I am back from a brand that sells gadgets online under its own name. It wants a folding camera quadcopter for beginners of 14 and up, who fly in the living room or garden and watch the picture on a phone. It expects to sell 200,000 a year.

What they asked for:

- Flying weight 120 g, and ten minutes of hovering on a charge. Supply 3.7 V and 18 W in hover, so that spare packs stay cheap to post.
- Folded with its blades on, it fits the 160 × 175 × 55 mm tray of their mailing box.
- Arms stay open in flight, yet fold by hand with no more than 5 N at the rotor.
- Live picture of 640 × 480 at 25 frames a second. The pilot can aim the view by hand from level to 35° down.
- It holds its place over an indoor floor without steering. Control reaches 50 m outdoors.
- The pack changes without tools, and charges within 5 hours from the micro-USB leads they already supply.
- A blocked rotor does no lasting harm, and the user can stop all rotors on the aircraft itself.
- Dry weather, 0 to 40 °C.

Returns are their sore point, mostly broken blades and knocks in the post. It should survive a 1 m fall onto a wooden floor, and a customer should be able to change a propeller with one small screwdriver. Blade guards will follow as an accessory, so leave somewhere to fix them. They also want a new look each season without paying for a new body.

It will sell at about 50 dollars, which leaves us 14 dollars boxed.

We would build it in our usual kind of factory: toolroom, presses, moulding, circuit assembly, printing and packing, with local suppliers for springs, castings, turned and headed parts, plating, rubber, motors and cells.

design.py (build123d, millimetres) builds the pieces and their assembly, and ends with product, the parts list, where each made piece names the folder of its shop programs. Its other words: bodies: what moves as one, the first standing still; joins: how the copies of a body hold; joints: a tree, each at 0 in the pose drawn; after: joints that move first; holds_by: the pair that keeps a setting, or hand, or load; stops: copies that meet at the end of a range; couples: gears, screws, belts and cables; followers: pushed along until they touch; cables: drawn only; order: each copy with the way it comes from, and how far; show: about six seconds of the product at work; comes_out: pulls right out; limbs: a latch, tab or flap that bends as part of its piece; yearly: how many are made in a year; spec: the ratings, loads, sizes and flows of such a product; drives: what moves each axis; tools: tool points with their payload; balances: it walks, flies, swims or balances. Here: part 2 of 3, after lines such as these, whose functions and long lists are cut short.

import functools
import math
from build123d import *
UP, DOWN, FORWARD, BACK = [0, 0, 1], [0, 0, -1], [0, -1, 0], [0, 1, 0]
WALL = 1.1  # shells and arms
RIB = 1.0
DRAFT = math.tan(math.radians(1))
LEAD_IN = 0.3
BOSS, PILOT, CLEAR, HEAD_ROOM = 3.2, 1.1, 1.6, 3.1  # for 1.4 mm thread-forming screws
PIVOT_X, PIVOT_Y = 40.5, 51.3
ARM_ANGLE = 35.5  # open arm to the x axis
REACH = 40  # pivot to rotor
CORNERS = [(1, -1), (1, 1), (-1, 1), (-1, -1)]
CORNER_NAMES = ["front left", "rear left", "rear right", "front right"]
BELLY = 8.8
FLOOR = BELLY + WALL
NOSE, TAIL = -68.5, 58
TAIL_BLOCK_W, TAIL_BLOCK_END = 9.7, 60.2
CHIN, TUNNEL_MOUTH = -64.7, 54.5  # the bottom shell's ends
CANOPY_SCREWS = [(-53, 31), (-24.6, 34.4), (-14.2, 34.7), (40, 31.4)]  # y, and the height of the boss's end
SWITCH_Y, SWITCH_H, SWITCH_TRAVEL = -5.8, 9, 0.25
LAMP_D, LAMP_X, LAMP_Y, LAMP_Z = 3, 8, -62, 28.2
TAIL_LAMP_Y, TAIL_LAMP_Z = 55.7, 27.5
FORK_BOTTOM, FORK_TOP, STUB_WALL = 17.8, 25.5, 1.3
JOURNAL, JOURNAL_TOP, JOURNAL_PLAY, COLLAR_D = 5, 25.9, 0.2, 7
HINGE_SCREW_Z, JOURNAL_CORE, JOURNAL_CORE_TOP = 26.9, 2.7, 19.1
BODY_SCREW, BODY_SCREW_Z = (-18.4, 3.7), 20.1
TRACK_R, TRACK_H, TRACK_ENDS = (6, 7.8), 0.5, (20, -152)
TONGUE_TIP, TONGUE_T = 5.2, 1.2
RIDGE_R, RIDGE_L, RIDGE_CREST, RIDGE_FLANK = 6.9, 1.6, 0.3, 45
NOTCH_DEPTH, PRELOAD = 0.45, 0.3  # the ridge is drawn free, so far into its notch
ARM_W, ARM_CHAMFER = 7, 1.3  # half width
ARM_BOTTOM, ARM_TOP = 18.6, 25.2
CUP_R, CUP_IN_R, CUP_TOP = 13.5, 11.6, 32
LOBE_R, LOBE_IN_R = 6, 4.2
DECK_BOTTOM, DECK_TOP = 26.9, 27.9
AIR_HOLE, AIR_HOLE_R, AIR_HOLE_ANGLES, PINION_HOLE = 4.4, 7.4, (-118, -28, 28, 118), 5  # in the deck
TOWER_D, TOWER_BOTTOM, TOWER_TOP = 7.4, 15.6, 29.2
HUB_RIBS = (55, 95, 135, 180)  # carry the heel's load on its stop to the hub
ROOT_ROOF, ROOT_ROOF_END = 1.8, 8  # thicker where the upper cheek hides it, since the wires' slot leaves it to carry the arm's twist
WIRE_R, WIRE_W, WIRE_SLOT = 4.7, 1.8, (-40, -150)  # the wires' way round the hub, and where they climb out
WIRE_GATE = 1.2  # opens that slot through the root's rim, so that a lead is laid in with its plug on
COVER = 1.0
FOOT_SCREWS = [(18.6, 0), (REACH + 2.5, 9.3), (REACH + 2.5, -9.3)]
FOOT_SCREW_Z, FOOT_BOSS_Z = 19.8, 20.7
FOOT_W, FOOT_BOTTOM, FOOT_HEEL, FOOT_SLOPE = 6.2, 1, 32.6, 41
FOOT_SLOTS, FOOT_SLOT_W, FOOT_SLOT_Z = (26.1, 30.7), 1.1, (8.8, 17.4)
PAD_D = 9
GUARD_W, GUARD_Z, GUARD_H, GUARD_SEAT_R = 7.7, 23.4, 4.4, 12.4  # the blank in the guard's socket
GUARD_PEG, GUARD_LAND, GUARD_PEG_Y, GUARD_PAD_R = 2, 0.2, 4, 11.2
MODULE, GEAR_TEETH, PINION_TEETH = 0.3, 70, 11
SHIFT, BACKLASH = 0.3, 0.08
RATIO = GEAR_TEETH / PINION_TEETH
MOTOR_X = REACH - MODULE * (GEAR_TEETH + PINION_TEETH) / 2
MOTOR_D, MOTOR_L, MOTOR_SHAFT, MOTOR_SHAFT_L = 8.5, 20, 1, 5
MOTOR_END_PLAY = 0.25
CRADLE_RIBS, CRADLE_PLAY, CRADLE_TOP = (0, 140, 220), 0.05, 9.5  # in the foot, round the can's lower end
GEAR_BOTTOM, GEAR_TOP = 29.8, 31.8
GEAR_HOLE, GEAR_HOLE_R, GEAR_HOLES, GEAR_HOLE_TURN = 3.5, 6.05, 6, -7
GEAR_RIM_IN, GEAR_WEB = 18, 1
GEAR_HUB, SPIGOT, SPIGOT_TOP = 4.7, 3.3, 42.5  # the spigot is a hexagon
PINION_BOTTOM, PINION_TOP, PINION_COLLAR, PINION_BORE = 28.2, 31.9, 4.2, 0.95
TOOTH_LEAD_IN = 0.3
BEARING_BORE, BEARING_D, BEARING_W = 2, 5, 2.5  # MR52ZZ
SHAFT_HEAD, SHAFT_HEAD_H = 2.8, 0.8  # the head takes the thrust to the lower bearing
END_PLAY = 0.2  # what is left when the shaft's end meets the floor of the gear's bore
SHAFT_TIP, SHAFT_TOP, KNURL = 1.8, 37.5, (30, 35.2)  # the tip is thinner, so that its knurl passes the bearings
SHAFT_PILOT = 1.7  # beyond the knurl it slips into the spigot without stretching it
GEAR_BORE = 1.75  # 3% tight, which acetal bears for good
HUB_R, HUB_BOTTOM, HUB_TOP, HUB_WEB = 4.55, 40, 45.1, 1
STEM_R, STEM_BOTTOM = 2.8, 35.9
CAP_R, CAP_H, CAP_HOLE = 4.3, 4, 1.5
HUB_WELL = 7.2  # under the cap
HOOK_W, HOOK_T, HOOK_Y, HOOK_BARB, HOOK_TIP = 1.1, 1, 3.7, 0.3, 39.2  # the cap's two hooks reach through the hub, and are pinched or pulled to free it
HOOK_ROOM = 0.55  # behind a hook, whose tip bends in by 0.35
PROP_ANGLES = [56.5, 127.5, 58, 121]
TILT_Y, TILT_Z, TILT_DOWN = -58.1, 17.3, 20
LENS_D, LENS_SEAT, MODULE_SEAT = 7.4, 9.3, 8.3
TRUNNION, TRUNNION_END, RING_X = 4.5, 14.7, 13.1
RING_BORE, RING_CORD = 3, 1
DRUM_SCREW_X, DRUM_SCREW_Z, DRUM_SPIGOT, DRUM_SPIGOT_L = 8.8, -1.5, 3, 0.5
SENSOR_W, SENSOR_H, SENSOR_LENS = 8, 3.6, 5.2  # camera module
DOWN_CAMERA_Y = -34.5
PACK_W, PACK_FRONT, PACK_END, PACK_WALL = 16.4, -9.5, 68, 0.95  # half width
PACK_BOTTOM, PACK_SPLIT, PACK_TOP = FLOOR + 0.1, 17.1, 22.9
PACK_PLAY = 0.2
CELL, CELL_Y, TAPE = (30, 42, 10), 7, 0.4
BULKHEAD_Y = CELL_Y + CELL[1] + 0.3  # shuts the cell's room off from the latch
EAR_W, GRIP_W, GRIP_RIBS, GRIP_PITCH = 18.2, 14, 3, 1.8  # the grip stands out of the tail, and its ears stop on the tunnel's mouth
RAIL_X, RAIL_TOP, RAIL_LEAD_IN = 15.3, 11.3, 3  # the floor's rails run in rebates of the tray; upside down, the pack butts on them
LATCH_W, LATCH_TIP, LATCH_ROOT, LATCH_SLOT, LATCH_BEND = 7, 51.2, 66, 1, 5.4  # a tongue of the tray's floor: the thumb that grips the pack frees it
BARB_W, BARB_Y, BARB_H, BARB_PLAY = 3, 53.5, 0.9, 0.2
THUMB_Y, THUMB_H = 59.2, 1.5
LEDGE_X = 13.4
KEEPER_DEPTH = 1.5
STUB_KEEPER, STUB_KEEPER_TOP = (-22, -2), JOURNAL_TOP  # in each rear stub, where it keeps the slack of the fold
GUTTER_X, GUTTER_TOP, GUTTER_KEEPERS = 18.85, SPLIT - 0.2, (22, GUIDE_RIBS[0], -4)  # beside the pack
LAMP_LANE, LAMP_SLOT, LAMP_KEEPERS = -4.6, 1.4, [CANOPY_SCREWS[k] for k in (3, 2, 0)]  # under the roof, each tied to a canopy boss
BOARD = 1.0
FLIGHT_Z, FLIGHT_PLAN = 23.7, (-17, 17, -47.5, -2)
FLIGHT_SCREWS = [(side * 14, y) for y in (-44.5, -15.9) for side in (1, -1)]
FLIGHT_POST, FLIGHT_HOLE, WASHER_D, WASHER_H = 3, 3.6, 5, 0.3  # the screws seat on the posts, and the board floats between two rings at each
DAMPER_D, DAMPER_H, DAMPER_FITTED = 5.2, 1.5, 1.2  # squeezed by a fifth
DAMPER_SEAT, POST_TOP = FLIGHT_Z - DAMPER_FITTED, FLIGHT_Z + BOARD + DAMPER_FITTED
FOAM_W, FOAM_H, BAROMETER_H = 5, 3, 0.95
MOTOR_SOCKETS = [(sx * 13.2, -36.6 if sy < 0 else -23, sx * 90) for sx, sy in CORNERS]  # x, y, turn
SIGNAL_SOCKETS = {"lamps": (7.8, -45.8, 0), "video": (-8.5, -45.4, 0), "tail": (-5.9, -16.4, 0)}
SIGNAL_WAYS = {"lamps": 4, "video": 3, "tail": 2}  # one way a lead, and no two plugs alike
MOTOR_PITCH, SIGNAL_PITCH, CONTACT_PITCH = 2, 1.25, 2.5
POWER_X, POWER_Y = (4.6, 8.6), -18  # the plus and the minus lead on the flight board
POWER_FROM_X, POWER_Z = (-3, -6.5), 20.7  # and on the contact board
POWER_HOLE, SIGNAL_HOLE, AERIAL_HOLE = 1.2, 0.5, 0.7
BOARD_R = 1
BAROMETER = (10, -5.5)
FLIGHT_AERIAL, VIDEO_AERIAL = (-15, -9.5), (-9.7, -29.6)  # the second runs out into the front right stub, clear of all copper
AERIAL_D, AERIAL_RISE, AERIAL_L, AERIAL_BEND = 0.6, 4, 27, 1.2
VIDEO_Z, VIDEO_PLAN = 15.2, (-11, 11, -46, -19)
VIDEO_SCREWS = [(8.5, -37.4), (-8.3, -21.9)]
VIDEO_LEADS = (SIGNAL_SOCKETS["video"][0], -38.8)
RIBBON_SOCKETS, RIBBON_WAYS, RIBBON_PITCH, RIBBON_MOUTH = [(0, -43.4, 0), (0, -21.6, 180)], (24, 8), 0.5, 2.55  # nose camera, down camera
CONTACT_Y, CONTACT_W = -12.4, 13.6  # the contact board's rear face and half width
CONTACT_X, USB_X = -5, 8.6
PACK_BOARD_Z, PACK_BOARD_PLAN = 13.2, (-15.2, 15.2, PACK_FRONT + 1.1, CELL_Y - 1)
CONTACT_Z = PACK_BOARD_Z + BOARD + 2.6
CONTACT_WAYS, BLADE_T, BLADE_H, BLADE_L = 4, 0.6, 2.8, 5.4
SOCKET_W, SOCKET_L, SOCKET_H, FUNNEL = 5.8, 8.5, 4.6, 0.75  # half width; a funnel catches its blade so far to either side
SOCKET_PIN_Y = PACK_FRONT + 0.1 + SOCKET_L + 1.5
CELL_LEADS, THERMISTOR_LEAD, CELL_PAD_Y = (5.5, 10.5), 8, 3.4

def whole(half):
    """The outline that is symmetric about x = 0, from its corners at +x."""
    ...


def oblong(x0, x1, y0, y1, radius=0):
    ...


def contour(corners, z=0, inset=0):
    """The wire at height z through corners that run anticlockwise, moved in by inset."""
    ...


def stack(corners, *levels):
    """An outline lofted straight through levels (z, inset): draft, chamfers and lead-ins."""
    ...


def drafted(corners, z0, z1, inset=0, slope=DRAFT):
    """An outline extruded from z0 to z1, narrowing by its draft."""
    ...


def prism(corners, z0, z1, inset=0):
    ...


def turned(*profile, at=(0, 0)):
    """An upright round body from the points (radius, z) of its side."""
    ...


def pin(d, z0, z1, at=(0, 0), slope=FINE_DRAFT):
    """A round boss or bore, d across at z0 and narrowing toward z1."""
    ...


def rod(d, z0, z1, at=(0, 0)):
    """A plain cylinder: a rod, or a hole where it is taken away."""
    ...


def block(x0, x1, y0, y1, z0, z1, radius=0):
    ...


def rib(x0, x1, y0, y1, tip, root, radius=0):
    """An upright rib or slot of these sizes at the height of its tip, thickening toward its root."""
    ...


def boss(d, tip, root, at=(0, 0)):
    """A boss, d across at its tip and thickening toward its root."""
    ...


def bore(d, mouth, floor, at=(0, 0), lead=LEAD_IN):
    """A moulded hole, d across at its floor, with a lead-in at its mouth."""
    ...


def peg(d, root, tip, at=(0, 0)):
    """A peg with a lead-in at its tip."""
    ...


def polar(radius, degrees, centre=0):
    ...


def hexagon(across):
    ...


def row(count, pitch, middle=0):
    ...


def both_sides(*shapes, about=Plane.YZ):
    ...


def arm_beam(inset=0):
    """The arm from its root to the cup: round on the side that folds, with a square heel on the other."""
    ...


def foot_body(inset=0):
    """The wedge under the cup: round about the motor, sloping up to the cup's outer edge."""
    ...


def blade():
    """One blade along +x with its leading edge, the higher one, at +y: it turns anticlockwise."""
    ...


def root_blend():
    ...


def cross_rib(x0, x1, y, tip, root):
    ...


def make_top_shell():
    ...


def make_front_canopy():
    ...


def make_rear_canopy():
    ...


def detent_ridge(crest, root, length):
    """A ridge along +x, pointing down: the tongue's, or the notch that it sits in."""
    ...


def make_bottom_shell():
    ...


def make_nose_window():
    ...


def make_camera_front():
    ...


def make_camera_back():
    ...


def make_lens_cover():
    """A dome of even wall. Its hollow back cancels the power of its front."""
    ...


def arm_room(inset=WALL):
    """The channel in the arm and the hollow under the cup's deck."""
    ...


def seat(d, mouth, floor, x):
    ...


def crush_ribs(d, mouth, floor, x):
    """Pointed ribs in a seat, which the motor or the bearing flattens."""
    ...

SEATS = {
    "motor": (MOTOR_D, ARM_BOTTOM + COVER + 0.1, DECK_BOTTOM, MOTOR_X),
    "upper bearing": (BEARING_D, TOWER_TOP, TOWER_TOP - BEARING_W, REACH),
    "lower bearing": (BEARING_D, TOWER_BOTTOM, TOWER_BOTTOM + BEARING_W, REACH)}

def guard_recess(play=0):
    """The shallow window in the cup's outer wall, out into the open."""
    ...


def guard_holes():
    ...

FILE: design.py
@functools.cache
def make_arm_a():
    """The arm that folds clockwise: rear left and front right."""
    rim = lambda r: [(r, ARM_BOTTOM), (r - DRAFT * (CUP_TOP - ARM_BOTTOM), CUP_TOP - 0.45), (r - 0.7, CUP_TOP)]
    rotor, motor, tower = (REACH, 0), (MOTOR_X, 0), TOWER_D / 2
    ceiling, deck, under = ARM_TOP - WALL / 2, DECK_BOTTOM + 0.3, ARM_BOTTOM + COVER + 0.1
    with BuildPart() as guard_pad:
        add(pin(2 * CUP_R - WALL, under, deck, rotor))
        add(pin(2 * GUARD_PAD_R, under, DECK_TOP, rotor), mode=Mode.SUBTRACT)
        add(rib(REACH, REACH + 20, -GUARD_W - 0.3, GUARD_W + 0.3, under, DECK_TOP), mode=Mode.INTERSECT)
    with BuildPart() as webs:  # tie the motor's sleeve to the side walls
        add(arm_room(WALL / 2))
        add(rib(MOTOR_X - 2.8, MOTOR_X + 2.4, -ARM_W, ARM_W, under, DECK_TOP), mode=Mode.INTERSECT)
    with BuildPart() as hub_ribs:
        add([Rot(Z=a) * cross_rib(JOURNAL / 2 + 0.5, 2 * ARM_W, 0, ARM_BOTTOM + 1, ARM_TOP) for a in HUB_RIBS])
        add(rib(0, ROOT_ROOF_END, -ARM_W, ARM_W, ARM_TOP - ROOT_ROOF, ARM_TOP))
        add(arm_beam(WALL / 2), mode=Mode.INTERSECT)
    with BuildPart() as wire_slot:
        with BuildSketch(Plane.XY.offset(ARM_TOP - ROOT_ROOF - 0.1)):
            SlotArc(Edge.make_three_point_arc(*[polar(WIRE_R, a) for a in (WIRE_SLOT[0], sum(WIRE_SLOT) / 2, WIRE_SLOT[1])]), WIRE_W)
        extrude(amount=3)
        add(Rot(Z=WIRE_SLOT[1]) * rib(WIRE_R, ARM_W + 1, -WIRE_GATE / 2, WIRE_GATE / 2, ARM_TOP + 1, ARM_BOTTOM - 1))
    with BuildPart() as arm:
        # beam, cup and lobe, hollowed from below up to the deck and from above down to it
        add([arm_beam(), turned(*rim(CUP_R), at=rotor), turned(*rim(LOBE_R), at=motor)])
        add([*arm_room(), boss(2 * CUP_IN_R, DECK_TOP, CUP_TOP + 1, rotor), boss(2 * LOBE_IN_R, DECK_TOP, CUP_TOP + 1, motor)], mode=Mode.SUBTRACT)
        # hub, motor sleeve, bearing tower, screw bosses and ribs
        add([boss(JOURNAL + 2 * WALL, ARM_BOTTOM, ceiling), hub_ribs.part, guard_pad.part])
        add([webs.part, boss(MOTOR_D + 2 * WALL, under, deck, motor)])
        add(turned((tower - 0.1, TOWER_BOTTOM), (tower + 0.05, DECK_BOTTOM + 0.5), (tower - 0.1, TOWER_TOP), at=rotor))
        add([boss(BOSS, FOOT_BOSS_Z, ceiling if x < MOTOR_X else deck, (x, y)) for x, y in FOOT_SCREWS])
        for x, y in FOOT_SCREWS[1:]:
            add(Pos(*rotor) * Rot(Z=math.degrees(math.atan2(y, x - REACH))) * cross_rib(3, CUP_R - 0.8, 0, under + 2, deck))
        # bores
        add([bore(JOURNAL + JOURNAL_PLAY - 0.04, ARM_BOTTOM, ARM_TOP + 0.1), *[seat(*sizes) for sizes in SEATS.values()]], mode=Mode.SUBTRACT)
        add([pin(BEARING_D - 0.5, TOWER_BOTTOM, TOWER_TOP - 1, rotor), rod(PINION_HOLE, DECK_BOTTOM - 1, DECK_TOP + 1, motor)], mode=Mode.SUBTRACT)
        add([bore(PILOT, FOOT_BOSS_Z, FOOT_SCREW_Z + 4.5, at, 0.2) for at in FOOT_SCREWS], mode=Mode.SUBTRACT)
        add([ridge for sizes in SEATS.values() for ridge in crush_ribs(*sizes)])
        # ways for cooling air and wires
        add([rod(AIR_HOLE, DECK_BOTTOM - 0.2, DECK_TOP + 1, polar(AIR_HOLE_R, a, REACH)) for a in AIR_HOLE_ANGLES], mode=Mode.SUBTRACT)
        add([wire_slot.part, rib(MOTOR_X - 6, MOTOR_X - 3, -1.1, 1.1, ARM_TOP - 2, ARM_BOTTOM)], mode=Mode.SUBTRACT)
        add([guard_recess(), *guard_holes()], mode=Mode.SUBTRACT)
    return arm.part


def make_arm_b():
    """The arm that folds anticlockwise: front left and rear right."""
    with BuildPart() as arm:
        add(make_arm_a())
        mirror(about=Plane.XZ, mode=Mode.REPLACE)
    return arm.part


def foot_slots():
    """The cooling slots in the +y side, as far as the slide's blades reach."""
    return [Plane.ZX * drafted(oblong(*FOOT_SLOT_Z, x - FOOT_SLOT_W / 2, x + FOOT_SLOT_W / 2), FOOT_W + 2, FOOT_W - 2.2, -0.04) for x in FOOT_SLOTS]


def foot_counterbores():
    return [boss(HEAD_ROOM, FOOT_SCREW_Z, ARM_BOTTOM - 1, at) for at in FOOT_SCREWS]


def make_foot():
    """The motor's cover, with the plate that closes the cup and the arm's channel, and ends in the detent's tongue."""
    half, can, tongue = ARM_W - WALL - 0.15, MOTOR_D / 2 + CRADLE_PLAY, ARM_BOTTOM + TONGUE_T
    cradle = [(can, -RIB / 2, 0), (can + 2, -RIB / 2, 0), (can + 2, RIB / 2, 0), (can, RIB / 2, 0)]
    with BuildPart() as ledges:  # trap the motor, and keep it upright
        add([Pos(MOTOR_X, 0) * Rot(Z=a) * stack(cradle, (FOOT_BOTTOM, -0.07), (CRADLE_TOP - 0.6, 0.02), (CRADLE_TOP, 0.25)) for a in CRADLE_RIBS])
        add(both_sides(rib(MOTOR_X + 0.1, MOTOR_X + 1.1, 3.2, FOOT_W, DECK_BOTTOM - MOTOR_L - MOTOR_END_PLAY, FOOT_BOTTOM), about=Plane.XZ))
        add(foot_body(0.5), mode=Mode.INTERSECT)
    with BuildPart() as foot:
        with BuildSketch(Plane.XY.offset(ARM_BOTTOM)):
            with Locations((REACH, 0)):
                Circle(CUP_R - WALL - 0.15)
            with Locations((TONGUE_TIP, 0)):
                Rectangle(REACH - TONGUE_TIP, 2 * half, align=(Align.MIN, Align.CENTER))
            with Locations((MOTOR_X - 0.4, 0)):
                Rectangle(5.2, 2 * ARM_W, mode=Mode.SUBTRACT)
        extrude(amount=COVER)
        add(block(TONGUE_TIP, MOTOR_X - FOOT_W + 0.4, -half, half, ARM_BOTTOM, tongue))
        add(turned((HEAD_ROOM / 2 + 1.6, tongue - 0.1), (HEAD_ROOM / 2 + 1.1, tongue + 0.15), (HEAD_ROOM / 2 + 0.85, tongue + 0.6), at=FOOT_SCREWS[0]))  # eases the tongue's root
        add(detent_ridge(FORK_BOTTOM + TRACK_H - NOTCH_DEPTH - PRELOAD, ARM_BOTTOM + 0.1, RIDGE_L))
        add([foot_body(), *[boss(HEAD_ROOM + 1.8, FOOT_BOSS_Z, ARM_BOTTOM + 0.3, at) for at in FOOT_SCREWS]])
        add(foot_body(COVER), mode=Mode.SUBTRACT)
        add(ledges.part)
        add([*foot_counterbores(), *[rod(CLEAR, ARM_BOTTOM, ARM_TOP, at) for at in FOOT_SCREWS]], mode=Mode.SUBTRACT)
        add(both_sides(*foot_slots(), about=Plane.XZ), mode=Mode.SUBTRACT)
    return foot.part


def make_guard_blank():
    """Three narrow lands stand out of each peg as crush ribs, and they alone bite"""
    root, tip = REACH + GUARD_SEAT_R - 0.2, REACH + 9.4
    with BuildPart() as ribbed_peg:
        add([Rot(Z=a) * block(0, GUARD_PEG, -GUARD_LAND / 2, GUARD_LAND / 2, tip, root) for a in (90, 210, 330)])
        add(peg(GUARD_PEG + 0.1, root, tip + LEAD_IN), mode=Mode.INTERSECT)
        add(peg(GUARD_PEG - 0.15, root, tip))
    with BuildPart() as blank:
        add(guard_recess(0.15))
        add(pin(2 * CUP_R, ARM_BOTTOM, CUP_TOP, (REACH, 0), DRAFT), mode=Mode.INTERSECT)
        add([Plane.YZ * Pos(y, GUARD_Z) * ribbed_peg.part for y in (-GUARD_PEG_Y, GUARD_PEG_Y)])
    return blank.part


# ---------------------------------------------------------------- rotor


def teeth(count, shift, addendum=1.0):
    """The outline of an involute spur gear of 20 degrees, with a tooth on +x."""
    pressure, pitch = math.radians(20), MODULE * count / 2
    base, tip, root = pitch * math.cos(pressure), pitch + MODULE * (addendum + shift), pitch - MODULE * (1.25 - shift)
    involute = lambda angle: math.tan(angle) - angle
    thickness = MODULE * (math.pi / 2 + 2 * shift * math.tan(pressure)) - BACKLASH / 2
    half = lambda r: math.degrees(thickness / (2 * pitch) + involute(pressure) - involute(math.acos(min(base / r, 1))))
    radii = [max(base, root) + (tip - max(base, root)) * k / 3 for k in range(4)]
    edges = []
    for middle in (360 * k / count for k in range(count)):
        rising, falling = ([polar(r, middle + side * half(r)) for r in radii] for side in (-1, 1))
        start, end = polar(root, middle - half(root)), polar(root, middle + half(root))
        if base > root:
            edges += [Edge.make_line(start, rising[0]), Edge.make_line(falling[0], end)]
        edges += [Edge.make_spline(rising), Edge.make_line(rising[-1], falling[-1]), Edge.make_spline(falling), Edge.make_line(end, polar(root, middle + 360 / count - half(root)))]
    return Face(Wire(edges))


def make_main_gear():
    hub = GEAR_HUB / 2
    nose = [(1.8, TOWER_TOP), (1.8, GEAR_BOTTOM), (hub - 0.2, GEAR_BOTTOM), (hub, GEAR_TOP - 0.5)]  # bears on the upper bearing's inner ring
    cove = [(hub + 0.6, GEAR_TOP), (hub + 0.15, GEAR_TOP + 0.25), (hub, GEAR_TOP + 0.7)]
    shaft_seat = turned((GEAR_BORE / 2 + 0.15, TOWER_TOP), (GEAR_BORE / 2, TOWER_TOP + 0.15), (GEAR_BORE / 2, SHAFT_TOP))
    tip = MODULE * (GEAR_TEETH / 2 + 1 - SHIFT)
    with BuildPart() as gear:
        with BuildSketch(Plane.XY.offset(GEAR_BOTTOM)):
            add(teeth(GEAR_TEETH, -SHIFT))
        extrude(amount=GEAR_TOP - GEAR_BOTTOM)
        add(turned((tip - TOOTH_LEAD_IN, GEAR_BOTTOM), (tip + 1, GEAR_BOTTOM + TOOTH_LEAD_IN + 1), (tip + 1, GEAR_TOP)), mode=Mode.INTERSECT)
        add(pin(GEAR_RIM_IN, GEAR_BOTTOM, GEAR_TOP - GEAR_WEB, slope=0.1), mode=Mode.SUBTRACT)
        add(turned(*nose, *cove, (hub - 0.05, STEM_BOTTOM - 0.1)))
        add(stack(hexagon(SPIGOT), (STEM_BOTTOM - 0.2, -0.03), (SPIGOT_TOP - 0.2, 0.04), (SPIGOT_TOP, 0.2)))
        with PolarLocations(GEAR_HOLE_R, GEAR_HOLES, GEAR_HOLE_TURN):
            Cylinder(GEAR_HOLE / 2, 2 * GEAR_TOP + 1, mode=Mode.SUBTRACT)
        add([shaft_seat, bore(PILOT, SPIGOT_TOP, SPIGOT_TOP - 3.6, lead=0.15)], mode=Mode.SUBTRACT)
    return gear.part


def make_pinion():
    """It is pressed on the knurl of the motor's shaft"""
    r, tip = PINION_BORE / 2, MODULE * (PINION_TEETH / 2 + 0.8 + SHIFT)
    with BuildPart() as pinion:
        with BuildSketch(Plane.XY.offset(PINION_BOTTOM + 1)):
            add(teeth(PINION_TEETH, SHIFT, 0.8))
        extrude(amount=PINION_TOP - PINION_BOTTOM - 1)
        add(turned((tip + 1, PINION_BOTTOM), (tip + 1, PINION_TOP - TOOTH_LEAD_IN - 1), (tip - TOOTH_LEAD_IN, PINION_TOP)), mode=Mode.INTERSECT)  # leads it into the mesh
        add(rod(PINION_COLLAR, PINION_BOTTOM, PINION_BOTTOM + 1))
        add(turned((r + 0.2, PINION_BOTTOM), (r, PINION_BOTTOM + 0.2), (r, PINION_TOP)), mode=Mode.SUBTRACT)
    return pinion.part


def shaft_profile(d=BEARING_BORE):
    r, tip, head, shoulder = d / 2, SHAFT_TIP / 2, SHAFT_HEAD / 2, TOWER_BOTTOM - END_PLAY
    return [
        (head - 0.2, shoulder - SHAFT_HEAD_H), (head, shoulder - SHAFT_HEAD_H + 0.2), (head, shoulder), (r, shoulder),
        (r, TOWER_TOP - LEAD_IN), (tip, TOWER_TOP), (tip, KNURL[1] + 0.2),
        (SHAFT_PILOT / 2, KNURL[1] + 0.4), (SHAFT_PILOT / 2, SHAFT_TOP - 0.15), (SHAFT_PILOT / 2 - 0.15, SHAFT_TOP)]


def make_rotor_shaft():
    """Hardened, ground for the bearings and knurled where the gear sits. It runs on into the spigot, and stiffens its root"""
    with BuildPart() as shaft:
        add(turned(*shaft_profile()))
    return shaft.part

def hook_slots():
    """With room inward for a hook to bend by its barb."""
    return both_sides(rib(-HOOK_W - 0.1, HOOK_W + 0.1, HOOK_Y - HOOK_T - HOOK_ROOM, HOOK_Y + 0.02, HOOK_TIP - 0.2, HUB_TOP + 0.1), about=Plane.XZ)


def hub_well():
    return bore(HUB_WELL - 0.1, HUB_TOP, SPIGOT_TOP + HUB_WEB, lead=0.1)


@functools.cache
def make_propeller_ccw():
    """Two rotors of each hand, so that their torques cancel. The hexagon carries the torque, and the screw only the thrust."""
    stem = [(STEM_R - 0.05, STEM_BOTTOM), (STEM_R + 0.05, HUB_BOTTOM)]
    barrel = [(HUB_R - 0.05, HUB_BOTTOM + 0.45), (HUB_R, (HUB_BOTTOM + HUB_TOP) / 2), (HUB_R - 0.05, HUB_TOP - 0.25)]
    with BuildPart() as propeller:
        add(turned(*stem, (HUB_R - 0.5, HUB_BOTTOM), *barrel, (HUB_R - 0.25, HUB_TOP)))
        add([Rot(Z=turn) * shape for shape in (blade(), root_blend()) for turn in (0, 180)])
        add(stack(hexagon(SPIGOT + 0.1), (STEM_BOTTOM - 0.01, -0.25), (STEM_BOTTOM + 0.2, -0.04), (SPIGOT_TOP, 0.03)), mode=Mode.SUBTRACT)
        add([hub_well(), *hook_slots(), rod(CLEAR, HUB_BOTTOM, HUB_TOP)], mode=Mode.SUBTRACT)
    return propeller.part


def make_propeller_cw():
    with BuildPart() as propeller:
        add(make_propeller_ccw())
        mirror(about=Plane.XZ, mode=Mode.REPLACE)
    return propeller.part


def make_cap():
    back, ledge, tip = HOOK_Y - HOOK_T, HUB_BOTTOM - HUB_TOP, HOOK_TIP - HUB_TOP
    hook = [(back + 0.02, tip), (HOOK_Y - 0.02, tip), (HOOK_Y + HOOK_BARB, ledge - 0.3), (HOOK_Y + HOOK_BARB, ledge - 0.2), (HOOK_Y, ledge), (HOOK_Y, 0.2), (back, 0.2)]
    inside, hole = back - 0.15, CAP_HOLE / 2
    with BuildPart() as cap:
        with BuildSketch(Plane.XZ):
            with BuildLine():
                Line((inside, 0), (CAP_R, 0))
                ThreePointArc((CAP_R, 0), (3.05, 2.65), (hole, CAP_H))
                Line((hole, CAP_H), (hole, CAP_H - 1.1))
                RadiusArc((hole, CAP_H - 1.1), (inside, 0), 3.4)
            make_face()
        revolve(axis=Axis.Z)
        add(both_sides(Plane.YZ * prism([(*corner, 0) for corner in hook], -HOOK_W, HOOK_W), about=Plane.XZ))
    return cap.part


# ---------------------------------------------------------------- pack


def pack_half(end, inset=0):
    """The pack from its joint to its bottom or top. With an inset it is the room inside."""
    way, rear = math.copysign(1, end - PACK_SPLIT), TUNNEL_MOUTH + 0.05
    plan = whole([(PACK_W, PACK_FRONT, 1.2), (PACK_W, rear, 0), (EAR_W, rear, 0), (EAR_W, TAIL - 0.5, 3), (GRIP_W, PACK_END, 3)])
    if inset:
        return stack(plan, (PACK_SPLIT - way, inset - 0.01), (end - way * (inset + 0.35), inset + 0.07), (end - way * inset, inset + 0.42))
    return stack(plan, (PACK_SPLIT, 0), (end - way * 0.8, 0.07), (end, 0.85))


def rebates(grow=0):
    """The tray's lower edges, cut back for the rails. Grown by a wall, they are what stands inside it."""
    x, z, bevel = RAIL_X - PACK_PLAY - grow, RAIL_TOP + PACK_PLAY + grow, 0.05 + 0.55 * grow
    section = [(x - 0.05, BELLY, 0), (EAR_W + 2, BELLY, 0), (EAR_W + 2, z, 0), (x + bevel, z, 0), (x, z - bevel, 0)]
    return both_sides(Plane.XZ * prism(section, 2 - PACK_FRONT, -TUNNEL_MOUTH - 0.05 - grow))


def pack_ports():
    """The notches for the blade socket and for a micro-USB B plug."""
    return [rib(x - w, x + w, PACK_FRONT - 2, PACK_FRONT + 1.5, PACK_BOARD_Z + BOARD - 0.3, PACK_SPLIT + 1) for x, w in ((CONTACT_X, SOCKET_W + 0.15), (USB_X, 4))]


def lid_port():
    return rib(CONTACT_X - SOCKET_W - 0.15, CONTACT_X + SOCKET_W + 0.15, PACK_FRONT - 2, PACK_FRONT + 1.5, PACK_BOARD_Z + BOARD + SOCKET_H + 0.15, PACK_SPLIT - 1)


def bulkhead(end):
    with BuildPart() as wall:
        add(rib(-PACK_W, PACK_W, BULKHEAD_Y, BULKHEAD_Y + PACK_WALL, PACK_SPLIT, end))
        add(pack_half(end, PACK_WALL / 2), mode=Mode.INTERSECT)
    return wall.part


def grip_ribs(y, half, root, tip):
    return [stack(oblong(-half, half, at - 0.5, at + 0.5), (root, 0), (tip, 0.12)) for at in row(GRIP_RIBS, GRIP_PITCH, y)]


def make_pack_tray():
    floor = PACK_BOTTOM + PACK_WALL
    barb = [(LATCH_TIP, PACK_BOTTOM + 0.3, 0), (LATCH_TIP, PACK_BOTTOM, 0), (BARB_Y - 0.5, PACK_BOTTOM - BARB_H, 0), (BARB_Y, PACK_BOTTOM - BARB_H, 0), (BARB_Y, PACK_BOTTOM + 0.3, 0)]
    with BuildPart() as room:
        add(pack_half(PACK_BOTTOM, PACK_WALL))
        add(rebates(PACK_WALL), mode=Mode.SUBTRACT)
    with BuildPart() as slot:  # frees the latch but for its root
        with BuildSketch(Plane.XY.offset(PACK_BOTTOM - 1)):
            with Locations((0, LATCH_ROOT)):
                RectangleRounded(2 * (LATCH_W + LATCH_SLOT), LATCH_ROOT - LATCH_TIP + LATCH_SLOT, 0.45, align=(Align.CENTER, Align.MAX))
                Rectangle(2 * LATCH_W, LATCH_ROOT - LATCH_TIP, align=(Align.CENTER, Align.MAX), mode=Mode.SUBTRACT)
        extrude(amount=PACK_WALL + 1.2)
    with BuildPart() as tray:
        add(pack_half(PACK_BOTTOM))
        add(room.part, mode=Mode.SUBTRACT)
        add(both_sides(*[cross_rib(LEDGE_X, PACK_W - 0.7, y, PACK_BOARD_Z, floor - 0.3) for y in (PACK_FRONT + 3, CELL_Y - 3)]))  # under the board
        add([*both_sides(rib(LEDGE_X, PACK_W - 0.7, CELL_Y - RIB, CELL_Y, PACK_BOARD_Z + 1.5, floor - 0.3)), bulkhead(PACK_BOTTOM)])  # behind it, and behind the cell
        add([*pack_ports(), *rebates(), slot.part], mode=Mode.SUBTRACT)
        add([Plane.YZ * prism(barb, -BARB_W, BARB_W), *grip_ribs(THUMB_Y, LATCH_W - 1, PACK_BOTTOM + 0.3, PACK_BOTTOM - THUMB_H)])
    return tray.part


def make_pack_lid():
    inside, ceiling = PACK_W - PACK_WALL - 0.15, PACK_TOP - PACK_WALL + 0.3
    lifted = PACK_BOTTOM + PACK_WALL + (LATCH_ROOT - LATCH_TIP) * math.tan(math.radians(LATCH_BEND))
    with BuildPart() as lid:
        add(pack_half(PACK_TOP))
        add([pack_half(PACK_TOP, PACK_WALL), lid_port()], mode=Mode.SUBTRACT)
        # two ribs reach into the tray and hold the board down
        add(both_sides(rib(inside - 1.2, inside, PACK_FRONT + 1.2, CELL_Y - 2.4, PACK_BOARD_Z + BOARD, PACK_SPLIT)))
        add(both_sides(rib(inside - 1.25, PACK_W - 0.6, PACK_FRONT + 0.7, CELL_Y - 2.35, PACK_SPLIT, ceiling)))
        # a third locates the rear end
        add(rib(-5, 5, PACK_END - 2, PACK_END - 1, PACK_SPLIT - 1.2, PACK_SPLIT))
        add(rib(-5.05, 5.05, PACK_END - 2.05, PACK_END - 0.6, PACK_SPLIT, ceiling))
        # the bulkhead's upper half, the latch's stop and the forefinger's ribs
        add([bulkhead(PACK_TOP), rib(-RIB / 2, RIB / 2, LATCH_TIP + 0.3, LATCH_TIP + 2.8, lifted, ceiling)])
        add(grip_ribs((TAIL_BLOCK_END + PACK_END) / 2 - 0.2, LATCH_W + 2, PACK_TOP - 0.3, PACK_TOP + 0.5))
    return lid.part


def make_cell_tape():
    with BuildPart() as tape:
        with BuildSketch():
            RectangleRounded(CELL[0] - 10, CELL[1] - 12, 2)
        extrude(amount=TAPE)
    return tape.part


# ---------------------------------------------------------------- boards and their fittings


def socket_pins(x, y, turn, ways, pitch):
    return [(x + polar(t, turn)[0], y + polar(t, turn)[1]) for t in row(ways, pitch)]


def bare_board(plan, holes):
    with BuildPart() as board:
        with BuildSketch():
            add(Face(contour(oblong(*plan, BOARD_R))))
            for d, places in holes:
                with Locations(*places):
                    Circle(d / 2, mode=Mode.SUBTRACT)
        extrude(amount=BOARD)
    return board.part


def make_flight_board():
    motors = [at for socket in MOTOR_SOCKETS for at in socket_pins(*socket, 2, MOTOR_PITCH)]
    signals = [at for name, socket in SIGNAL_SOCKETS.items() for at in socket_pins(*socket, SIGNAL_WAYS[name], SIGNAL_PITCH)]
    leads = [(x, POWER_Y) for x in POWER_X]
    return bare_board(FLIGHT_PLAN, [(FLIGHT_HOLE, FLIGHT_SCREWS), (0.75, motors), (SIGNAL_HOLE, signals), (POWER_HOLE, leads), (AERIAL_HOLE, [FLIGHT_AERIAL])])


def make_video_board():
    return bare_board(VIDEO_PLAN, [(CLEAR, VIDEO_SCREWS), (SIGNAL_HOLE, socket_pins(*VIDEO_LEADS, 0, 3, SIGNAL_PITCH)), (AERIAL_HOLE, [VIDEO_AERIAL])])


def contact_plan():
    """The contact board stands upright; its y is the height, and its top faces the pack."""
    return (-CONTACT_W, CONTACT_W, FLOOR, FLIGHT_Z - 1)


def make_contact_board():
    return bare_board(contact_plan(), [(1, socket_pins(-CONTACT_X, CONTACT_Z, 0, CONTACT_WAYS, CONTACT_PITCH)), (POWER_HOLE, [(-x, POWER_Z) for x in POWER_FROM_X])])


def make_pack_board():
    blades, leads = socket_pins(CONTACT_X, SOCKET_PIN_Y, 0, CONTACT_WAYS, CONTACT_PITCH), [(x, CELL_PAD_Y) for x in CELL_LEADS]
    return bare_board(PACK_BOARD_PLAN, [(1, blades), (POWER_HOLE, leads), (SIGNAL_HOLE, [(THERMISTOR_LEAD, CELL_PAD_Y)])])


def make_damping_ring():
    with BuildPart() as ring:
        with BuildSketch():
            Circle(DAMPER_D / 2)
            Circle(FLIGHT_POST / 2, mode=Mode.SUBTRACT)
        extrude(amount=DAMPER_H)
    return ring.part


def make_barometer_foam():
    """Open cells: it keeps the rotors' wind off the sensor, and lets the pressure through. It is stuck to the board round the sensor."""
    with BuildPart() as foam:
        with BuildSketch():
            RectangleRounded(FOAM_W, FOAM_W, 1)
        extrude(amount=FOAM_H)
    return foam.part


def make_aerial():
    """A quarter wave at 2.4 GHz."""
    with BuildPart() as aerial:
        with BuildLine() as path:
            FilletPolyline((0, 0, 0), (0, 0, AERIAL_RISE), (AERIAL_L, 0, AERIAL_RISE), radius=AERIAL_BEND)
        with BuildSketch():
            Circle(AERIAL_D / 2)
        sweep(path=path.wire())
    return aerial.part


# ---------------------------------------------------------------- bought parts


def make_screw(d, length):
    """A thread-forming pan-head screw with a cross recess."""
    head, high = round(1.9 * d, 1) / 2, 0.83 * d
    with BuildPart() as screw:
        add(turned((0.15, -length), (d / 2, 0.8 * d - length), (d / 2, 0), (head, 0), (head, 0.55 * high), (0.7 * head, high)))
        with Locations((0, 0, high)):
            Box(head, 0.22 * d, high, mode=Mode.SUBTRACT)
            Box(0.22 * d, head, high, mode=Mode.SUBTRACT)
    return screw.part


def make_washer_screw():
    with BuildPart() as screw:
        add([Pos(Z=WASHER_H) * make_screw(1.4, 4 + WASHER_H), rod(WASHER_D, 0, WASHER_H)])
    return screw.part


def make_motor_can():
    with BuildPart() as can:
        Cylinder(MOTOR_D / 2, MOTOR_L, align=(Align.CENTER, Align.CENTER, Align.MAX))
        fillet(can.edges().group_by(Axis.Z)[-1], 0.4)
        add(rod(3, -0.1, 0.5))  # the front bush
        add([rod(MOTOR_D - 1, -MOTOR_L - 1, -MOTOR_L + 0.4), rod(MOTOR_SHAFT + 0.06, 1, 2 - MOTOR_L)], mode=Mode.SUBTRACT)
    return can.part


def make_motor_shaft():
    with BuildPart() as shaft:
        add(rod(MOTOR_SHAFT, 3 - MOTOR_L, MOTOR_SHAFT_L))
        chamfer(shaft.edges().group_by(Axis.Z)[-1], 0.1)
        with Locations((0, 0, MOTOR_SHAFT_L)), PolarLocations(MOTOR_SHAFT / 2 + 0.03, 10):  # the straight knurl under the pinion
            Cylinder(0.13, 3.6, align=(Align.CENTER, Align.CENTER, Align.MAX), mode=Mode.SUBTRACT)
    return shaft.part


def make_bearing_outer_ring():
    with BuildPart() as ring:
        add(rod(BEARING_D, 0, BEARING_W))
        chamfer(ring.edges().filter_by(GeomType.CIRCLE), 0.1)
        add([rod(2.96, -1, 3), rod(4.2, -1, 0.15), rod(4.2, BEARING_W - 0.15, 3)], mode=Mode.SUBTRACT)  # the shields lie below its faces
    return ring.part


def make_bearing_inner_ring():
    with BuildPart() as ring:
        with BuildSketch():
            Circle(1.45)
            Circle(BEARING_BORE / 2, mode=Mode.SUBTRACT)
        extrude(amount=BEARING_W)
    return ring.part


def make_friction_ring():
    with BuildPart() as ring:
        Torus((RING_BORE + RING_CORD) / 2, RING_CORD / 2)
    return ring.part


def make_foot_pad():
    with BuildPart() as pad:
        add(turned((PAD_D / 2, 0), (PAD_D / 2, -0.6 * FOOT_BOTTOM), (PAD_D / 2 - 0.4, -FOOT_BOTTOM)))
    return pad.part


def make_lamp():
    with BuildPart() as lamp:
        add([turned((1.9, 0), (1.9, 1), (LAMP_D / 2, 1), (LAMP_D / 2, 3.66)), *both_sides(block(1, 1.5, -0.25, 0.25, -4, 0))])
        with Locations((0, 0, 3.66)):
            Sphere(LAMP_D / 2)
    return lamp.part


def make_camera_module():
    with BuildPart() as module:
        add(block(-SENSOR_W / 2, SENSOR_W / 2, -SENSOR_W / 2, SENSOR_W / 2, -SENSOR_H, 0, 0.8))
        add(peg(SENSOR_LENS, 0, 0.9))
        add(turned((0.6, 0.5), (1.5, 0.9)), mode=Mode.SUBTRACT)
    return module.part


def make_cell():
    wide, long, thick = CELL
    with BuildPart() as cell:
        add(block(-wide / 2, wide / 2, 4, long, 0, thick))
        fillet(cell.edges().filter_by(Axis.Y), 0.3 * thick)
        add(block(0.75 - wide / 2, wide / 2 - 0.75, 0.1, 4, 0.1 * thick, 0.9 * thick))  # the taped protection board
    return cell.part


def make_switch_body():
    with BuildPart() as body:
        add([block(-3, 3, -3, 3, 0, 3.5), *both_sides(*[block(3, 4.5, y - 0.35, y + 0.35, 0, 0.3) for y in row(2, 4.5)])])
        add(rod(3.6, 2.4, 4), mode=Mode.SUBTRACT)
    return body.part


def make_switch_plunger():
    with BuildPart() as plunger:
        add(peg(3.5, 2.4 + SWITCH_TRAVEL, SWITCH_H))
    return plunger.part


def make_barometer():
    with BuildPart() as chip:
        add(block(-1.25, 1.25, -1, 1, 0, BAROMETER_H))
    return chip.part


def wire_socket(ways, pitch, long, behind, ahead, high, wire, tail):
    """An upright shrouded socket with a key slot, its pins through the board."""
    with BuildPart() as socket:
        add(block(-long / 2, long / 2, -behind, ahead, 0, high))
        add(stack(oblong(0.5 - long / 2, long / 2 - 0.5, 0.5 - behind, ahead - 0.5), (1.2, 0), (high - LEAD_IN, 0), (high, -LEAD_IN)), mode=Mode.SUBTRACT)
        add(block(-0.55, 0.55, ahead - 1, ahead + 1, 2, high + 1), mode=Mode.SUBTRACT)
        add([rod(wire, -tail, high - 1.5, (x, 0)) for x in row(ways, pitch)])
    return socket.part


def wire_plug(ways, pitch, long, behind, ahead, high, wire):
    with BuildPart() as plug:
        add([block(0.5 - long / 2, long / 2 - 0.5, 0.5 - behind, ahead - 0.5, 1.2, high + 1.2), block(-0.45, 0.45, ahead - 1, ahead, 2.2, high + 1.2)])
        add(block(-long / 2, long / 2, 0.5 - behind, ahead - 0.5, high + 0.4, high + 1.2))  # grip
        add([rod(wire, 0, high - 1.2, (x, 0)) for x in row(ways, pitch)], mode=Mode.SUBTRACT)
    return plug.part


MOTOR_CONNECTOR, MOTOR_TAIL = (2, MOTOR_PITCH, 5.9, 2.8, 1.7, 6, 0.65), 3.4  # JST PH
SIGNAL_CONNECTORS, SIGNAL_TAIL = {name: (ways, SIGNAL_PITCH, (ways - 1) * SIGNAL_PITCH + 3, 1.15, 2.05, 4.2, 0.4) for name, ways in SIGNAL_WAYS.items()}, 2.3  # Molex PicoBlade


def make_ribbon_socket(ways):
    half = ways * RIBBON_PITCH / 2
    with BuildPart() as socket:
        add([block(-half - 2.05, half + 2.05, -1, 1.85, 0, 2), block(-half - 2.7, half + 2.7, -RIBBON_MOUTH, -0.95, 0, 2)])  # body and slide lock
        add(block(-half - 0.3, half + 0.3, -3, 0, 0.6, 1), mode=Mode.SUBTRACT)
    return socket.part


def make_contact_pins():
    """The plug of a blade battery connector; the blades' tips are bevelled."""
    body = 2.5
    with BuildPart() as plug:
        add(block(-SOCKET_W, SOCKET_W, -SOCKET_H / 2, SOCKET_H / 2, 0, body))
        for x in row(CONTACT_WAYS, CONTACT_PITCH):
            blade_section = oblong(x - BLADE_T / 2, x + BLADE_T / 2, -BLADE_H / 2, BLADE_H / 2)
            add([stack(blade_section, (body, 0), (body + BLADE_L - 0.6, 0), (body + BLADE_L, 0.2)), block(x - BLADE_T / 2, x + BLADE_T / 2, -0.3, 0.3, -2.5, 0)])
    return plug.part


def make_pack_socket():
    """Its mouth lies at y = 0, and its slots are open above. Its tails are clipped after soldering."""
    tail, slot = SOCKET_PIN_Y - PACK_FRONT - 0.1, BLADE_T / 2 + 0.03
    funnel = whole([(BLADE_T / 2 + FUNNEL, 0, 0), (slot, 1.2, 0), (slot, SOCKET_L - 1.5, 0)])
    with BuildPart() as socket:
        add(block(-SOCKET_W, SOCKET_W, 0, SOCKET_L, 0, SOCKET_H))
        for x in row(CONTACT_WAYS, CONTACT_PITCH):
            add([block(x - 0.3, x + 0.3, SOCKET_L, tail + 0.2, 0.8, 1.2), block(x - 0.3, x + 0.3, tail - 0.2, tail + 0.2, -BOARD - 1, 1)])
            add(Pos(x, 0) * prism(funnel, 0.5, SOCKET_H), mode=Mode.SUBTRACT)
    return socket.part


def make_charging_socket():
    """Micro-USB B; its mouth lies at y = 0."""
    mouth = [(-2.8, 0, 0.3), (2.8, 0, 0.3), (3.75, 1, 0.3), (3.75, 2.45, 0.5), (-3.75, 2.45, 0.5), (-3.75, 1, 0.3)]
    with BuildPart() as socket:
        add(Plane.XZ * prism(mouth, 0, -5))
        add(Plane.XZ * prism(mouth, 1, -3.8, 0.3), mode=Mode.SUBTRACT)
        add(block(-2.5, 2.5, 0.6, 4, 1.25, 1.85))
    return socket.part


# ---------------------------------------------------------------- where the copies stand


def arm_heading(corner):
    x, y = polar(1, ARM_ANGLE)
    return math.degrees(math.atan2(corner[1] * y, corner[0] * x))


HANDS = [sx * sy for sx, sy in CORNERS]  # 1: arm A with the anticlockwise propeller
ARMS = [Pos(c[0] * PIVOT_X, c[1] * PIVOT_Y) * Rot(Z=arm_heading(c)) for c in CORNERS]
GEAR_TURNS = [angle - arm_heading(c) for angle, c in zip(PROP_ANGLES, CORNERS)]
ROTORS = [arm * Pos(REACH, 0) * Rot(Z=turn) for arm, turn in zip(ARMS, GEAR_TURNS)]
MOTORS = [arm * Pos(MOTOR_X, 0) * Rot(Z=180 / PINION_TEETH - (turn - 180) * RATIO) for arm, turn in zip(ARMS, GEAR_TURNS)]
BEARING_Z = (TOWER_TOP - BEARING_W, TOWER_BOTTOM)
CAMERA = Pos(0, TILT_Y, TILT_Z) * Rot(X=90 + TILT_DOWN)
CONTACT_BOARD = Pos(0, CONTACT_Y - BOARD, 0) * Plane(origin=(0, 0, 0), x_dir=(-1, 0, 0), z_dir=(0, 1, 0)).location
FLIGHT_TOP, VIDEO_TOP, PACK_BOARD_TOP = FLIGHT_Z + BOARD, VIDEO_Z + BOARD, PACK_BOARD_Z + BOARD
CELL_Z = PACK_BOTTOM + PACK_WALL + TAPE
UPWARD = Rot(X=180)  # a screw that is driven from below


def spot(place, *point):
    return [round(v, 3) for v in (place * Pos(*point)).position]


def way(place, *direction):
    return [round(v, 4) for v in (place * Pos(*direction)).position - place.position]


def on_board(x, y, turn, z=FLIGHT_TOP):
    return Pos(x, y, z) * Rot(Z=turn)


if __name__ == "__main__":
    arm_a, arm_b, foot, blank, pad = make_arm_a(), make_arm_b(), make_foot(), make_guard_blank(), make_foot_pad()
    can, motor_shaft, pinion, gear, shaft = make_motor_can(), make_motor_shaft(), make_pinion(), make_main_gear(), make_rotor_shaft()
    outer_ring, inner_ring, cap = make_bearing_outer_ring(), make_bearing_inner_ring(), make_cap()
    propeller_cw, propeller_ccw = make_propeller_cw(), make_propeller_ccw()
    module, lamp, friction_ring = make_camera_module(), make_lamp(), make_friction_ring()
    damper, aerial = make_damping_ring(), make_aerial()
    motor_socket, motor_plug = wire_socket(*MOTOR_CONNECTOR, MOTOR_TAIL), wire_plug(*MOTOR_CONNECTOR)
    signal_sockets = {name: wire_socket(*sizes, SIGNAL_TAIL) for name, sizes in SIGNAL_CONNECTORS.items()}
    signal_plugs = {name: wire_plug(*sizes) for name, sizes in SIGNAL_CONNECTORS.items()}
    short_screw, washer_screw, shell_screw = make_screw(1.4, 4), make_washer_screw(), make_screw(1.7, 6)
    assembly = Compound(children=[
        Location() * make_bottom_shell(),  # Bottom shell-1
        Location() * make_top_shell(),  # Top shell-1
        Location() * make_front_canopy(),  # Front canopy-1
        Location() * make_rear_canopy(),  # Rear canopy-1
        Location() * make_nose_window(),  # Nose window-1
        *[Pos(x, LAMP_Y, LAMP_Z) * Rot(X=90) * lamp for x in (LAMP_X, -LAMP_X)],  # Nose lamp
        Pos(0, TAIL_LAMP_Y, TAIL_LAMP_Z) * Rot(X=-90) * lamp,  # Tail lamp-1
        CAMERA * make_camera_front(),  # Camera front-1
        CAMERA * make_camera_back(),  # Camera back-1
        CAMERA * Pos(0, 0, LENS_SEAT) * make_lens_cover(),  # Lens cover-1
        *[CAMERA * Pos(x, 0, 0) * Rot(Y=90) * friction_ring for x in (RING_X, -RING_X)],  # Friction ring
        CAMERA * Pos(0, 0, MODULE_SEAT) * module,  # Camera module-1
        Pos(0, DOWN_CAMERA_Y, FLOOR) * UPWARD * module,  # Down camera-1
        *[arm * arm_a for arm, hand in zip(ARMS, HANDS) if hand > 0],  # Arm A
        *[arm * arm_b for arm, hand in zip(ARMS, HANDS) if hand < 0],  # Arm B
        *[arm * foot for arm in ARMS],  # Foot
        *[arm * blank for arm in ARMS],  # Guard blank
        *[arm * Pos(MOTOR_X - 0.6, 0, FOOT_BOTTOM) * pad for arm in ARMS],  # Foot pad
        *[arm * Pos(MOTOR_X, 0, DECK_BOTTOM) * can for arm in ARMS],  # Motor can
        *[motor * Pos(0, 0, DECK_BOTTOM) * motor_shaft for motor in MOTORS],  # Motor shaft
        *[motor * pinion for motor in MOTORS],  # Pinion
        *[rotor * gear for rotor in ROTORS],  # Main gear
        *[rotor * shaft for rotor in ROTORS],  # Rotor shaft
        *[arm * Pos(REACH, 0, z) * outer_ring for arm in ARMS for z in BEARING_Z],  # Bearing outer ring
        *[arm * Pos(REACH, 0, z) * inner_ring for arm in ARMS for z in BEARING_Z],  # Bearing inner ring
        *[rotor * propeller_ccw for rotor, hand in zip(ROTORS, HANDS) if hand > 0],  # Propeller CCW
        *[rotor * propeller_cw for rotor, hand in zip(ROTORS, HANDS) if hand < 0],  # Propeller CW
        *[rotor * Pos(0, 0, HUB_TOP) * cap for rotor in ROTORS],  # Cap
        Pos(0, 0, FLIGHT_Z) * make_flight_board(),  # Flight board-1
        *[Pos(x, y, z - (DAMPER_H - DAMPER_FITTED) / 2) * damper for z in (DAMPER_SEAT, FLIGHT_TOP) for x, y in FLIGHT_SCREWS],  # Damping ring
        *[on_board(*at) * motor_socket for at in MOTOR_SOCKETS],  # Motor socket
        *[on_board(*at) * motor_plug for at in MOTOR_SOCKETS],  # Motor plug
        on_board(*SIGNAL_SOCKETS["lamps"]) * signal_sockets["lamps"],  # Wide signal socket-1
        on_board(*SIGNAL_SOCKETS["lamps"]) * signal_plugs["lamps"],  # Wide signal plug-1
        on_board(*SIGNAL_SOCKETS["video"]) * signal_sockets["video"],  # Signal socket-1
        on_board(*SIGNAL_SOCKETS["video"]) * signal_plugs["video"],  # Signal plug-1
        on_board(*SIGNAL_SOCKETS["tail"]) * signal_sockets["tail"],  # Narrow signal socket-1
        on_board(*SIGNAL_SOCKETS["tail"]) * signal_plugs["tail"],  # Narrow signal plug-1
        on_board(0, SWITCH_Y, 0) * make_switch_body(),  # Power switch-1
        on_board(0, SWITCH_Y, 0) * make_switch_plunger(),  # Switch plunger-1
        on_board(*BAROMETER, 0) * make_barometer(),  # Barometer-1
        on_board(*BAROMETER, 0) * make_barometer_foam(),  # Barometer foam-1
        on_board(*FLIGHT_AERIAL, 72, FLIGHT_Z) * aerial,  # Aerial-1
        Pos(0, 0, VIDEO_Z) * make_video_board(),  # Video board-1
        on_board(*RIBBON_SOCKETS[0], VIDEO_TOP) * make_ribbon_socket(RIBBON_WAYS[0]),  # Wide ribbon socket-1
        on_board(*RIBBON_SOCKETS[1], VIDEO_TOP) * make_ribbon_socket(RIBBON_WAYS[1]),  # Ribbon socket-1
        on_board(*VIDEO_AERIAL, 180 + ARM_ANGLE, VIDEO_Z) * aerial,  # Aerial-2
        CONTACT_BOARD * make_contact_board(),  # Contact board-1
        CONTACT_BOARD * Pos(-CONTACT_X, CONTACT_Z, BOARD) * make_contact_pins(),  # Contact pins-1
        Location() * make_pack_tray(),  # Pack tray-1
        Location() * make_pack_lid(),  # Pack lid-1
        Pos(0, CELL_Y + 4 + (CELL[1] - 4) / 2, CELL_Z - TAPE) * make_cell_tape(),  # Cell tape-1
        Pos(0, CELL_Y, CELL_Z) * make_cell(),  # Cell-1
        Pos(0, 0, PACK_BOARD_Z) * make_pack_board(),  # Pack board-1
        Pos(CONTACT_X, PACK_FRONT + 0.1, PACK_BOARD_TOP) * make_pack_socket(),  # Pack socket-1
        Pos(USB_X, PACK_FRONT + 0.1, PACK_BOARD_TOP) * make_charging_socket(),  # Charging socket-1
        *[arm * Pos(0, 0, HINGE_SCREW_Z) * shell_screw for arm in ARMS],  # Hinge screw
        *[arm * Pos(BODY_SCREW[0], hand * BODY_SCREW[1], BODY_SCREW_Z) * UPWARD * shell_screw for arm, hand in zip(ARMS, HANDS)],  # Body screw
        *[arm * Pos(x, y, FOOT_SCREW_Z) * UPWARD * short_screw for arm in ARMS for x, y in FOOT_SCREWS],  # Foot screw
        *[rotor * Pos(0, 0, SPIGOT_TOP + HUB_WEB) * short_screw for rotor, hand in zip(ROTORS, HANDS) if hand > 0],  # Propeller screw
        *[rotor * Pos(0, 0, SPIGOT_TOP + HUB_WEB) * short_screw for rotor, hand in zip(ROTORS, HANDS) if hand < 0],  # Left-hand screw
        *[Pos(0, y, z - 1) * UPWARD * short_screw for y, z in CANOPY_SCREWS],  # Canopy screw
        *[Pos(x, y, POST_TOP) * washer_screw for x, y in FLIGHT_SCREWS],  # Flight board screw
        *[Pos(x, y, VIDEO_TOP) * short_screw for x, y in VIDEO_SCREWS],  # Video board screw
        *[CAMERA * Pos(x, 0, DRUM_SCREW_Z) * UPWARD * short_screw for x in (DRUM_SCREW_X, -DRUM_SCREW_X)],  # Camera screw
    ])


# ---------------------------------------------------------------- the product

MOTOR = "coreless motor 8.5 x 20, knurled shaft 1, 3.7 V, 53000 rpm, 1.8 A"  # two of each hand, told apart by their leads' colours
BEARING = "ball bearing MR52ZZ 2 x 5 x 2.5"
SWITCH = "tactile switch 6 x 6 x 9, surface mount, 1.6 N"
FORMING_THREAD = {"male": True, "d": 1.4, "pitch": -0.45, "from": [0, 0, 0], "to": [0, 0, -4]}
BLACK = "#38383a plastic"
SIGNAL_KINDS = ("Wide signal", "Signal", "Narrow signal")  # nose lamps, video board, tail lamp


def copies(name, count, first=1):
    return [f"{name}-{first + k}" for k in range(count)]


def made(names, material, finish):
    return {name: {"folder": name.lower().replace(" ", "_"), "material": material, "finish": finish} for name in names.split(", ")}


def bought(name, what, material, finish, grams, **more):
    return {name: {"bought": what, "material": material, "finish": finish, "grams": grams, **more}}


def limb(k):
    """The copies of one arm with its drive."""
    one = {name: f"{name}-{k + 1}" for name in ("Foot", "Guard blank", "Foot pad", "Motor can", "Motor shaft", "Pinion", "Main gear", "Rotor shaft", "Cap")}
    handed = ("Arm A", "Propeller CCW", "Propeller screw") if HANDS[k] > 0 else ("Arm B", "Propeller CW", "Left-hand screw")
    one["Arm"], one["Propeller"], one["Propeller screw"] = (f"{name}-{k // 2 + 1}" for name in handed)
    return {**one, "outer": copies("Bearing outer ring", 2, 2 * k + 1), "inner": copies("Bearing inner ring", 2, 2 * k + 1), "screws": copies("Foot screw", 3, 3 * k + 1)}


LIMBS = list(zip(CORNER_NAMES, map(limb, range(4)), ARMS, HANDS, CORNERS))


def put(what, origin=None, travel=25):
    step = {"put": [what] if isinstance(what, str) else what}
    return {**step, "from": origin, "travel": travel} if origin else step


def group(name, *steps):
    return {"group": name, "steps": list(steps)}

def arm_steps(name, c, arm):
    return group(
        f"{name} arm", put(c["Arm"]), put([c["outer"][0], c["inner"][0]], UP), put([c["outer"][1], c["inner"][1]], DOWN),
        put(c["Rotor shaft"], DOWN), put(c["Main gear"], UP),
        group(f"{name} motor", put([c["Motor can"], c["Motor shaft"]]), put(c["Pinion"], UP)), put(f"@{name} motor", DOWN, 30),
        put(c["Foot"], DOWN), put(c["screws"], DOWN), put(c["Guard blank"], way(arm, 1, 0, 0)), put(c["Foot pad"], DOWN))


def lead(d, colour, *stops):
    """A wire through stops (body, point, direction)."""
    return {"d": d, "finish": f"{colour} plastic", "through": [[body, [round(v, 2) for v in point], list(direction)] for body, point, direction in stops]}


def motor_lead(k, side):
    """Under the can, up beside it, along the arm, out of its root into the hollow cheek, and through the stub to its plug; a rear one runs beside the pack."""
    name, _, arm, hand, (sx, sy) = LIMBS[k]
    along = lambda body, x, y, z, dx, dy, dz: (body, spot(arm, x, hand * y, z), way(arm, dx, hand * dy, dz))
    round_hub = lambda angle, z, rise: along(f"{name} arm", *polar(WIRE_R - 0.4 * side, angle), z, *polar(1, angle - 90), rise)
    rising, can_end, channel, cheek = MOTOR_X - MOTOR_D / 2 - 0.45, DECK_BOTTOM - MOTOR_L, ARM_TOP - 2.8, ARM_TOP + 1.2
    x, y = socket_pins(*MOTOR_SOCKETS[k], 2, MOTOR_PITCH)[side > 0]
    plug = FLIGHT_TOP + MOTOR_CONNECTOR[5] + 1.2
    if sy < 0:
        stub, inside = cheek - 0.3, [("frame", (x + sx * 6.5, y, cheek), (-sx, 0, 0.4))]
    else:
        lane = sx * (GUTTER_X - side * 0.45)
        stub, low = (top - KEEPER_DEPTH + 0.5 for top in (STUB_KEEPER_TOP, GUTTER_TOP))
        inside = [*[("frame", (lane, at, low), FORWARD) for at in (*GUTTER_KEEPERS, y + 4)], ("frame", (x + sx * 5, y, low + 4), UP)]
    inside += [("frame", (x + sx * 4.3, y, plug - 0.4), UP), ("frame", (x + sx * 2.5, y, plug + 2.5), (-sx, 0, 0))]
    return lead(
        0.8, (("red", "blue") if hand > 0 else ("white", "black"))[side > 0],
        along(f"{name} arm", MOTOR_X + 0.5, side * 1.2, can_end + 0.4, 0, 0, -1), along(f"{name} arm", MOTOR_X - 2.1, side * 0.8, can_end - 2.7, -1, 0, 0),
        along(f"{name} arm", rising, side * 0.4, can_end - 0.1, 0, 0, 1), along(f"{name} arm", rising, side * 0.4, channel - 2.8, 0, 0, 1),
        along(f"{name} arm", rising - 1.9, side * 0.9, channel - 0.3, -1, side * 0.55, 0.4), along(f"{name} arm", FOOT_SCREWS[0][0] - 0.6, side * 2.3, channel, -1, 0, 0),
        along(f"{name} arm", 8.5, side * 0.45 + 0.2, channel, -1, 0, 0), round_hub(-40, channel + 0.2, 0.25), round_hub(-90, ARM_TOP - 0.4, 0.8),
        along("frame", -7, -2.5 + side * 0.45, cheek, -1, 0.3, 0), along("frame", -14, -3.5 + side * 0.45, cheek, -1, -0.3, 0),
        along("frame", STUB_KEEPER[0], STUB_KEEPER[1] + side * 0.45, stub, -1, 0, 0), *inside, ("frame", (x, y, plug), DOWN))


def signal_pin(socket, k):
    return (*socket_pins(*SIGNAL_SOCKETS[socket], SIGNAL_WAYS[socket], SIGNAL_PITCH)[k], FLIGHT_TOP + SIGNAL_CONNECTORS[socket][5] + 1.2)


def nose_lamp_lead(lamp_x, leg, k):
    """Back, round a service loop over the flight board and forward to its plug: the top shell can be held 50 mm off."""
    x, y, z = signal_pin("lamps", k)
    side, high = math.copysign(1, lamp_x), z + 1.8 + 0.7 * (lamp_x < 0)
    lane, turn = side * 3.7 + leg * 0.4, y + 21 - side + leg * -0.4
    way_back = [((lamp_x + leg * 1.25, LAMP_Y + 4, LAMP_Z), BACK), ((lane, y - 2, LAMP_Z), BACK), ((lane, turn - 4, LAMP_Z + 0.5), BACK)]
    way_on = [(((lane + x) / 2, turn, (LAMP_Z + high) / 2), (1, 0, 0.5)), ((x, turn - 4, high), FORWARD), ((x, y + 2.5, high + 0.4), FORWARD), ((x, y, z), DOWN)]
    return lead(0.6, "red" if leg < 0 else "white", *[("frame", *stop) for stop in way_back + way_on])


def tail_lamp_lead(leg):
    """Forward through the keepers under the roof, and back to its plug: the service loop is too short to leave the flight board for the pack's way."""
    x, y, z = signal_pin("tail", leg > 0)
    kept = [((LAMP_LANE + leg * 0.35, at, tip + KEEPER_DEPTH - 0.4), FORWARD) for at, tip in LAMP_KEEPERS]
    r, turn, low, high = 2.5 + leg * 0.35, LAMP_Y + 4, z + 0.8, z + 3.6 + leg * 0.35
    middle = LAMP_LANE - 2.5
    loop = [((middle + r, turn, low), FORWARD), ((middle, turn - r, low), (-1, 0, 0)), ((middle - r, turn, low), BACK), ((middle - r, turn + 10, high), BACK)]
    stops = [((leg * 1.25, TAIL_LAMP_Y - 4, TAIL_LAMP_Z), FORWARD), *kept, *loop, ((x, y - 3.6, high), BACK), ((x, y, z), DOWN)]
    return lead(0.6, "red" if leg > 0 else "black", *[("frame", *stop) for stop in stops])


def cell_lead(x, colour, d=1.3):
    z = PACK_BOARD_TOP + 0.7
    return lead(d, colour, ("pack", (x, CELL_Y + 0.1, z), FORWARD), ("pack", (x, CELL_PAD_Y, z - 0.3), (0, -1, -0.2)))


def video_lead(k):
    x, y, z = signal_pin("video", k)
    return lead(0.6, ("red", "black", "yellow")[k], ("frame", (x, y, z), UP), ("frame", (x, y - 2.1, z + 2.1), FORWARD), ("frame", (x, y - 4.2, z), DOWN),
                ("frame", (x, y - 4.2, FLIGHT_Z), DOWN), ("frame", (x, y - 1, FLIGHT_Z - 2.9), BACK), ("frame", (x, VIDEO_LEADS[1] - 3, VIDEO_TOP + 3.8), (0, 1, -0.3)),
                ("frame", (x, VIDEO_LEADS[1], VIDEO_TOP), DOWN))
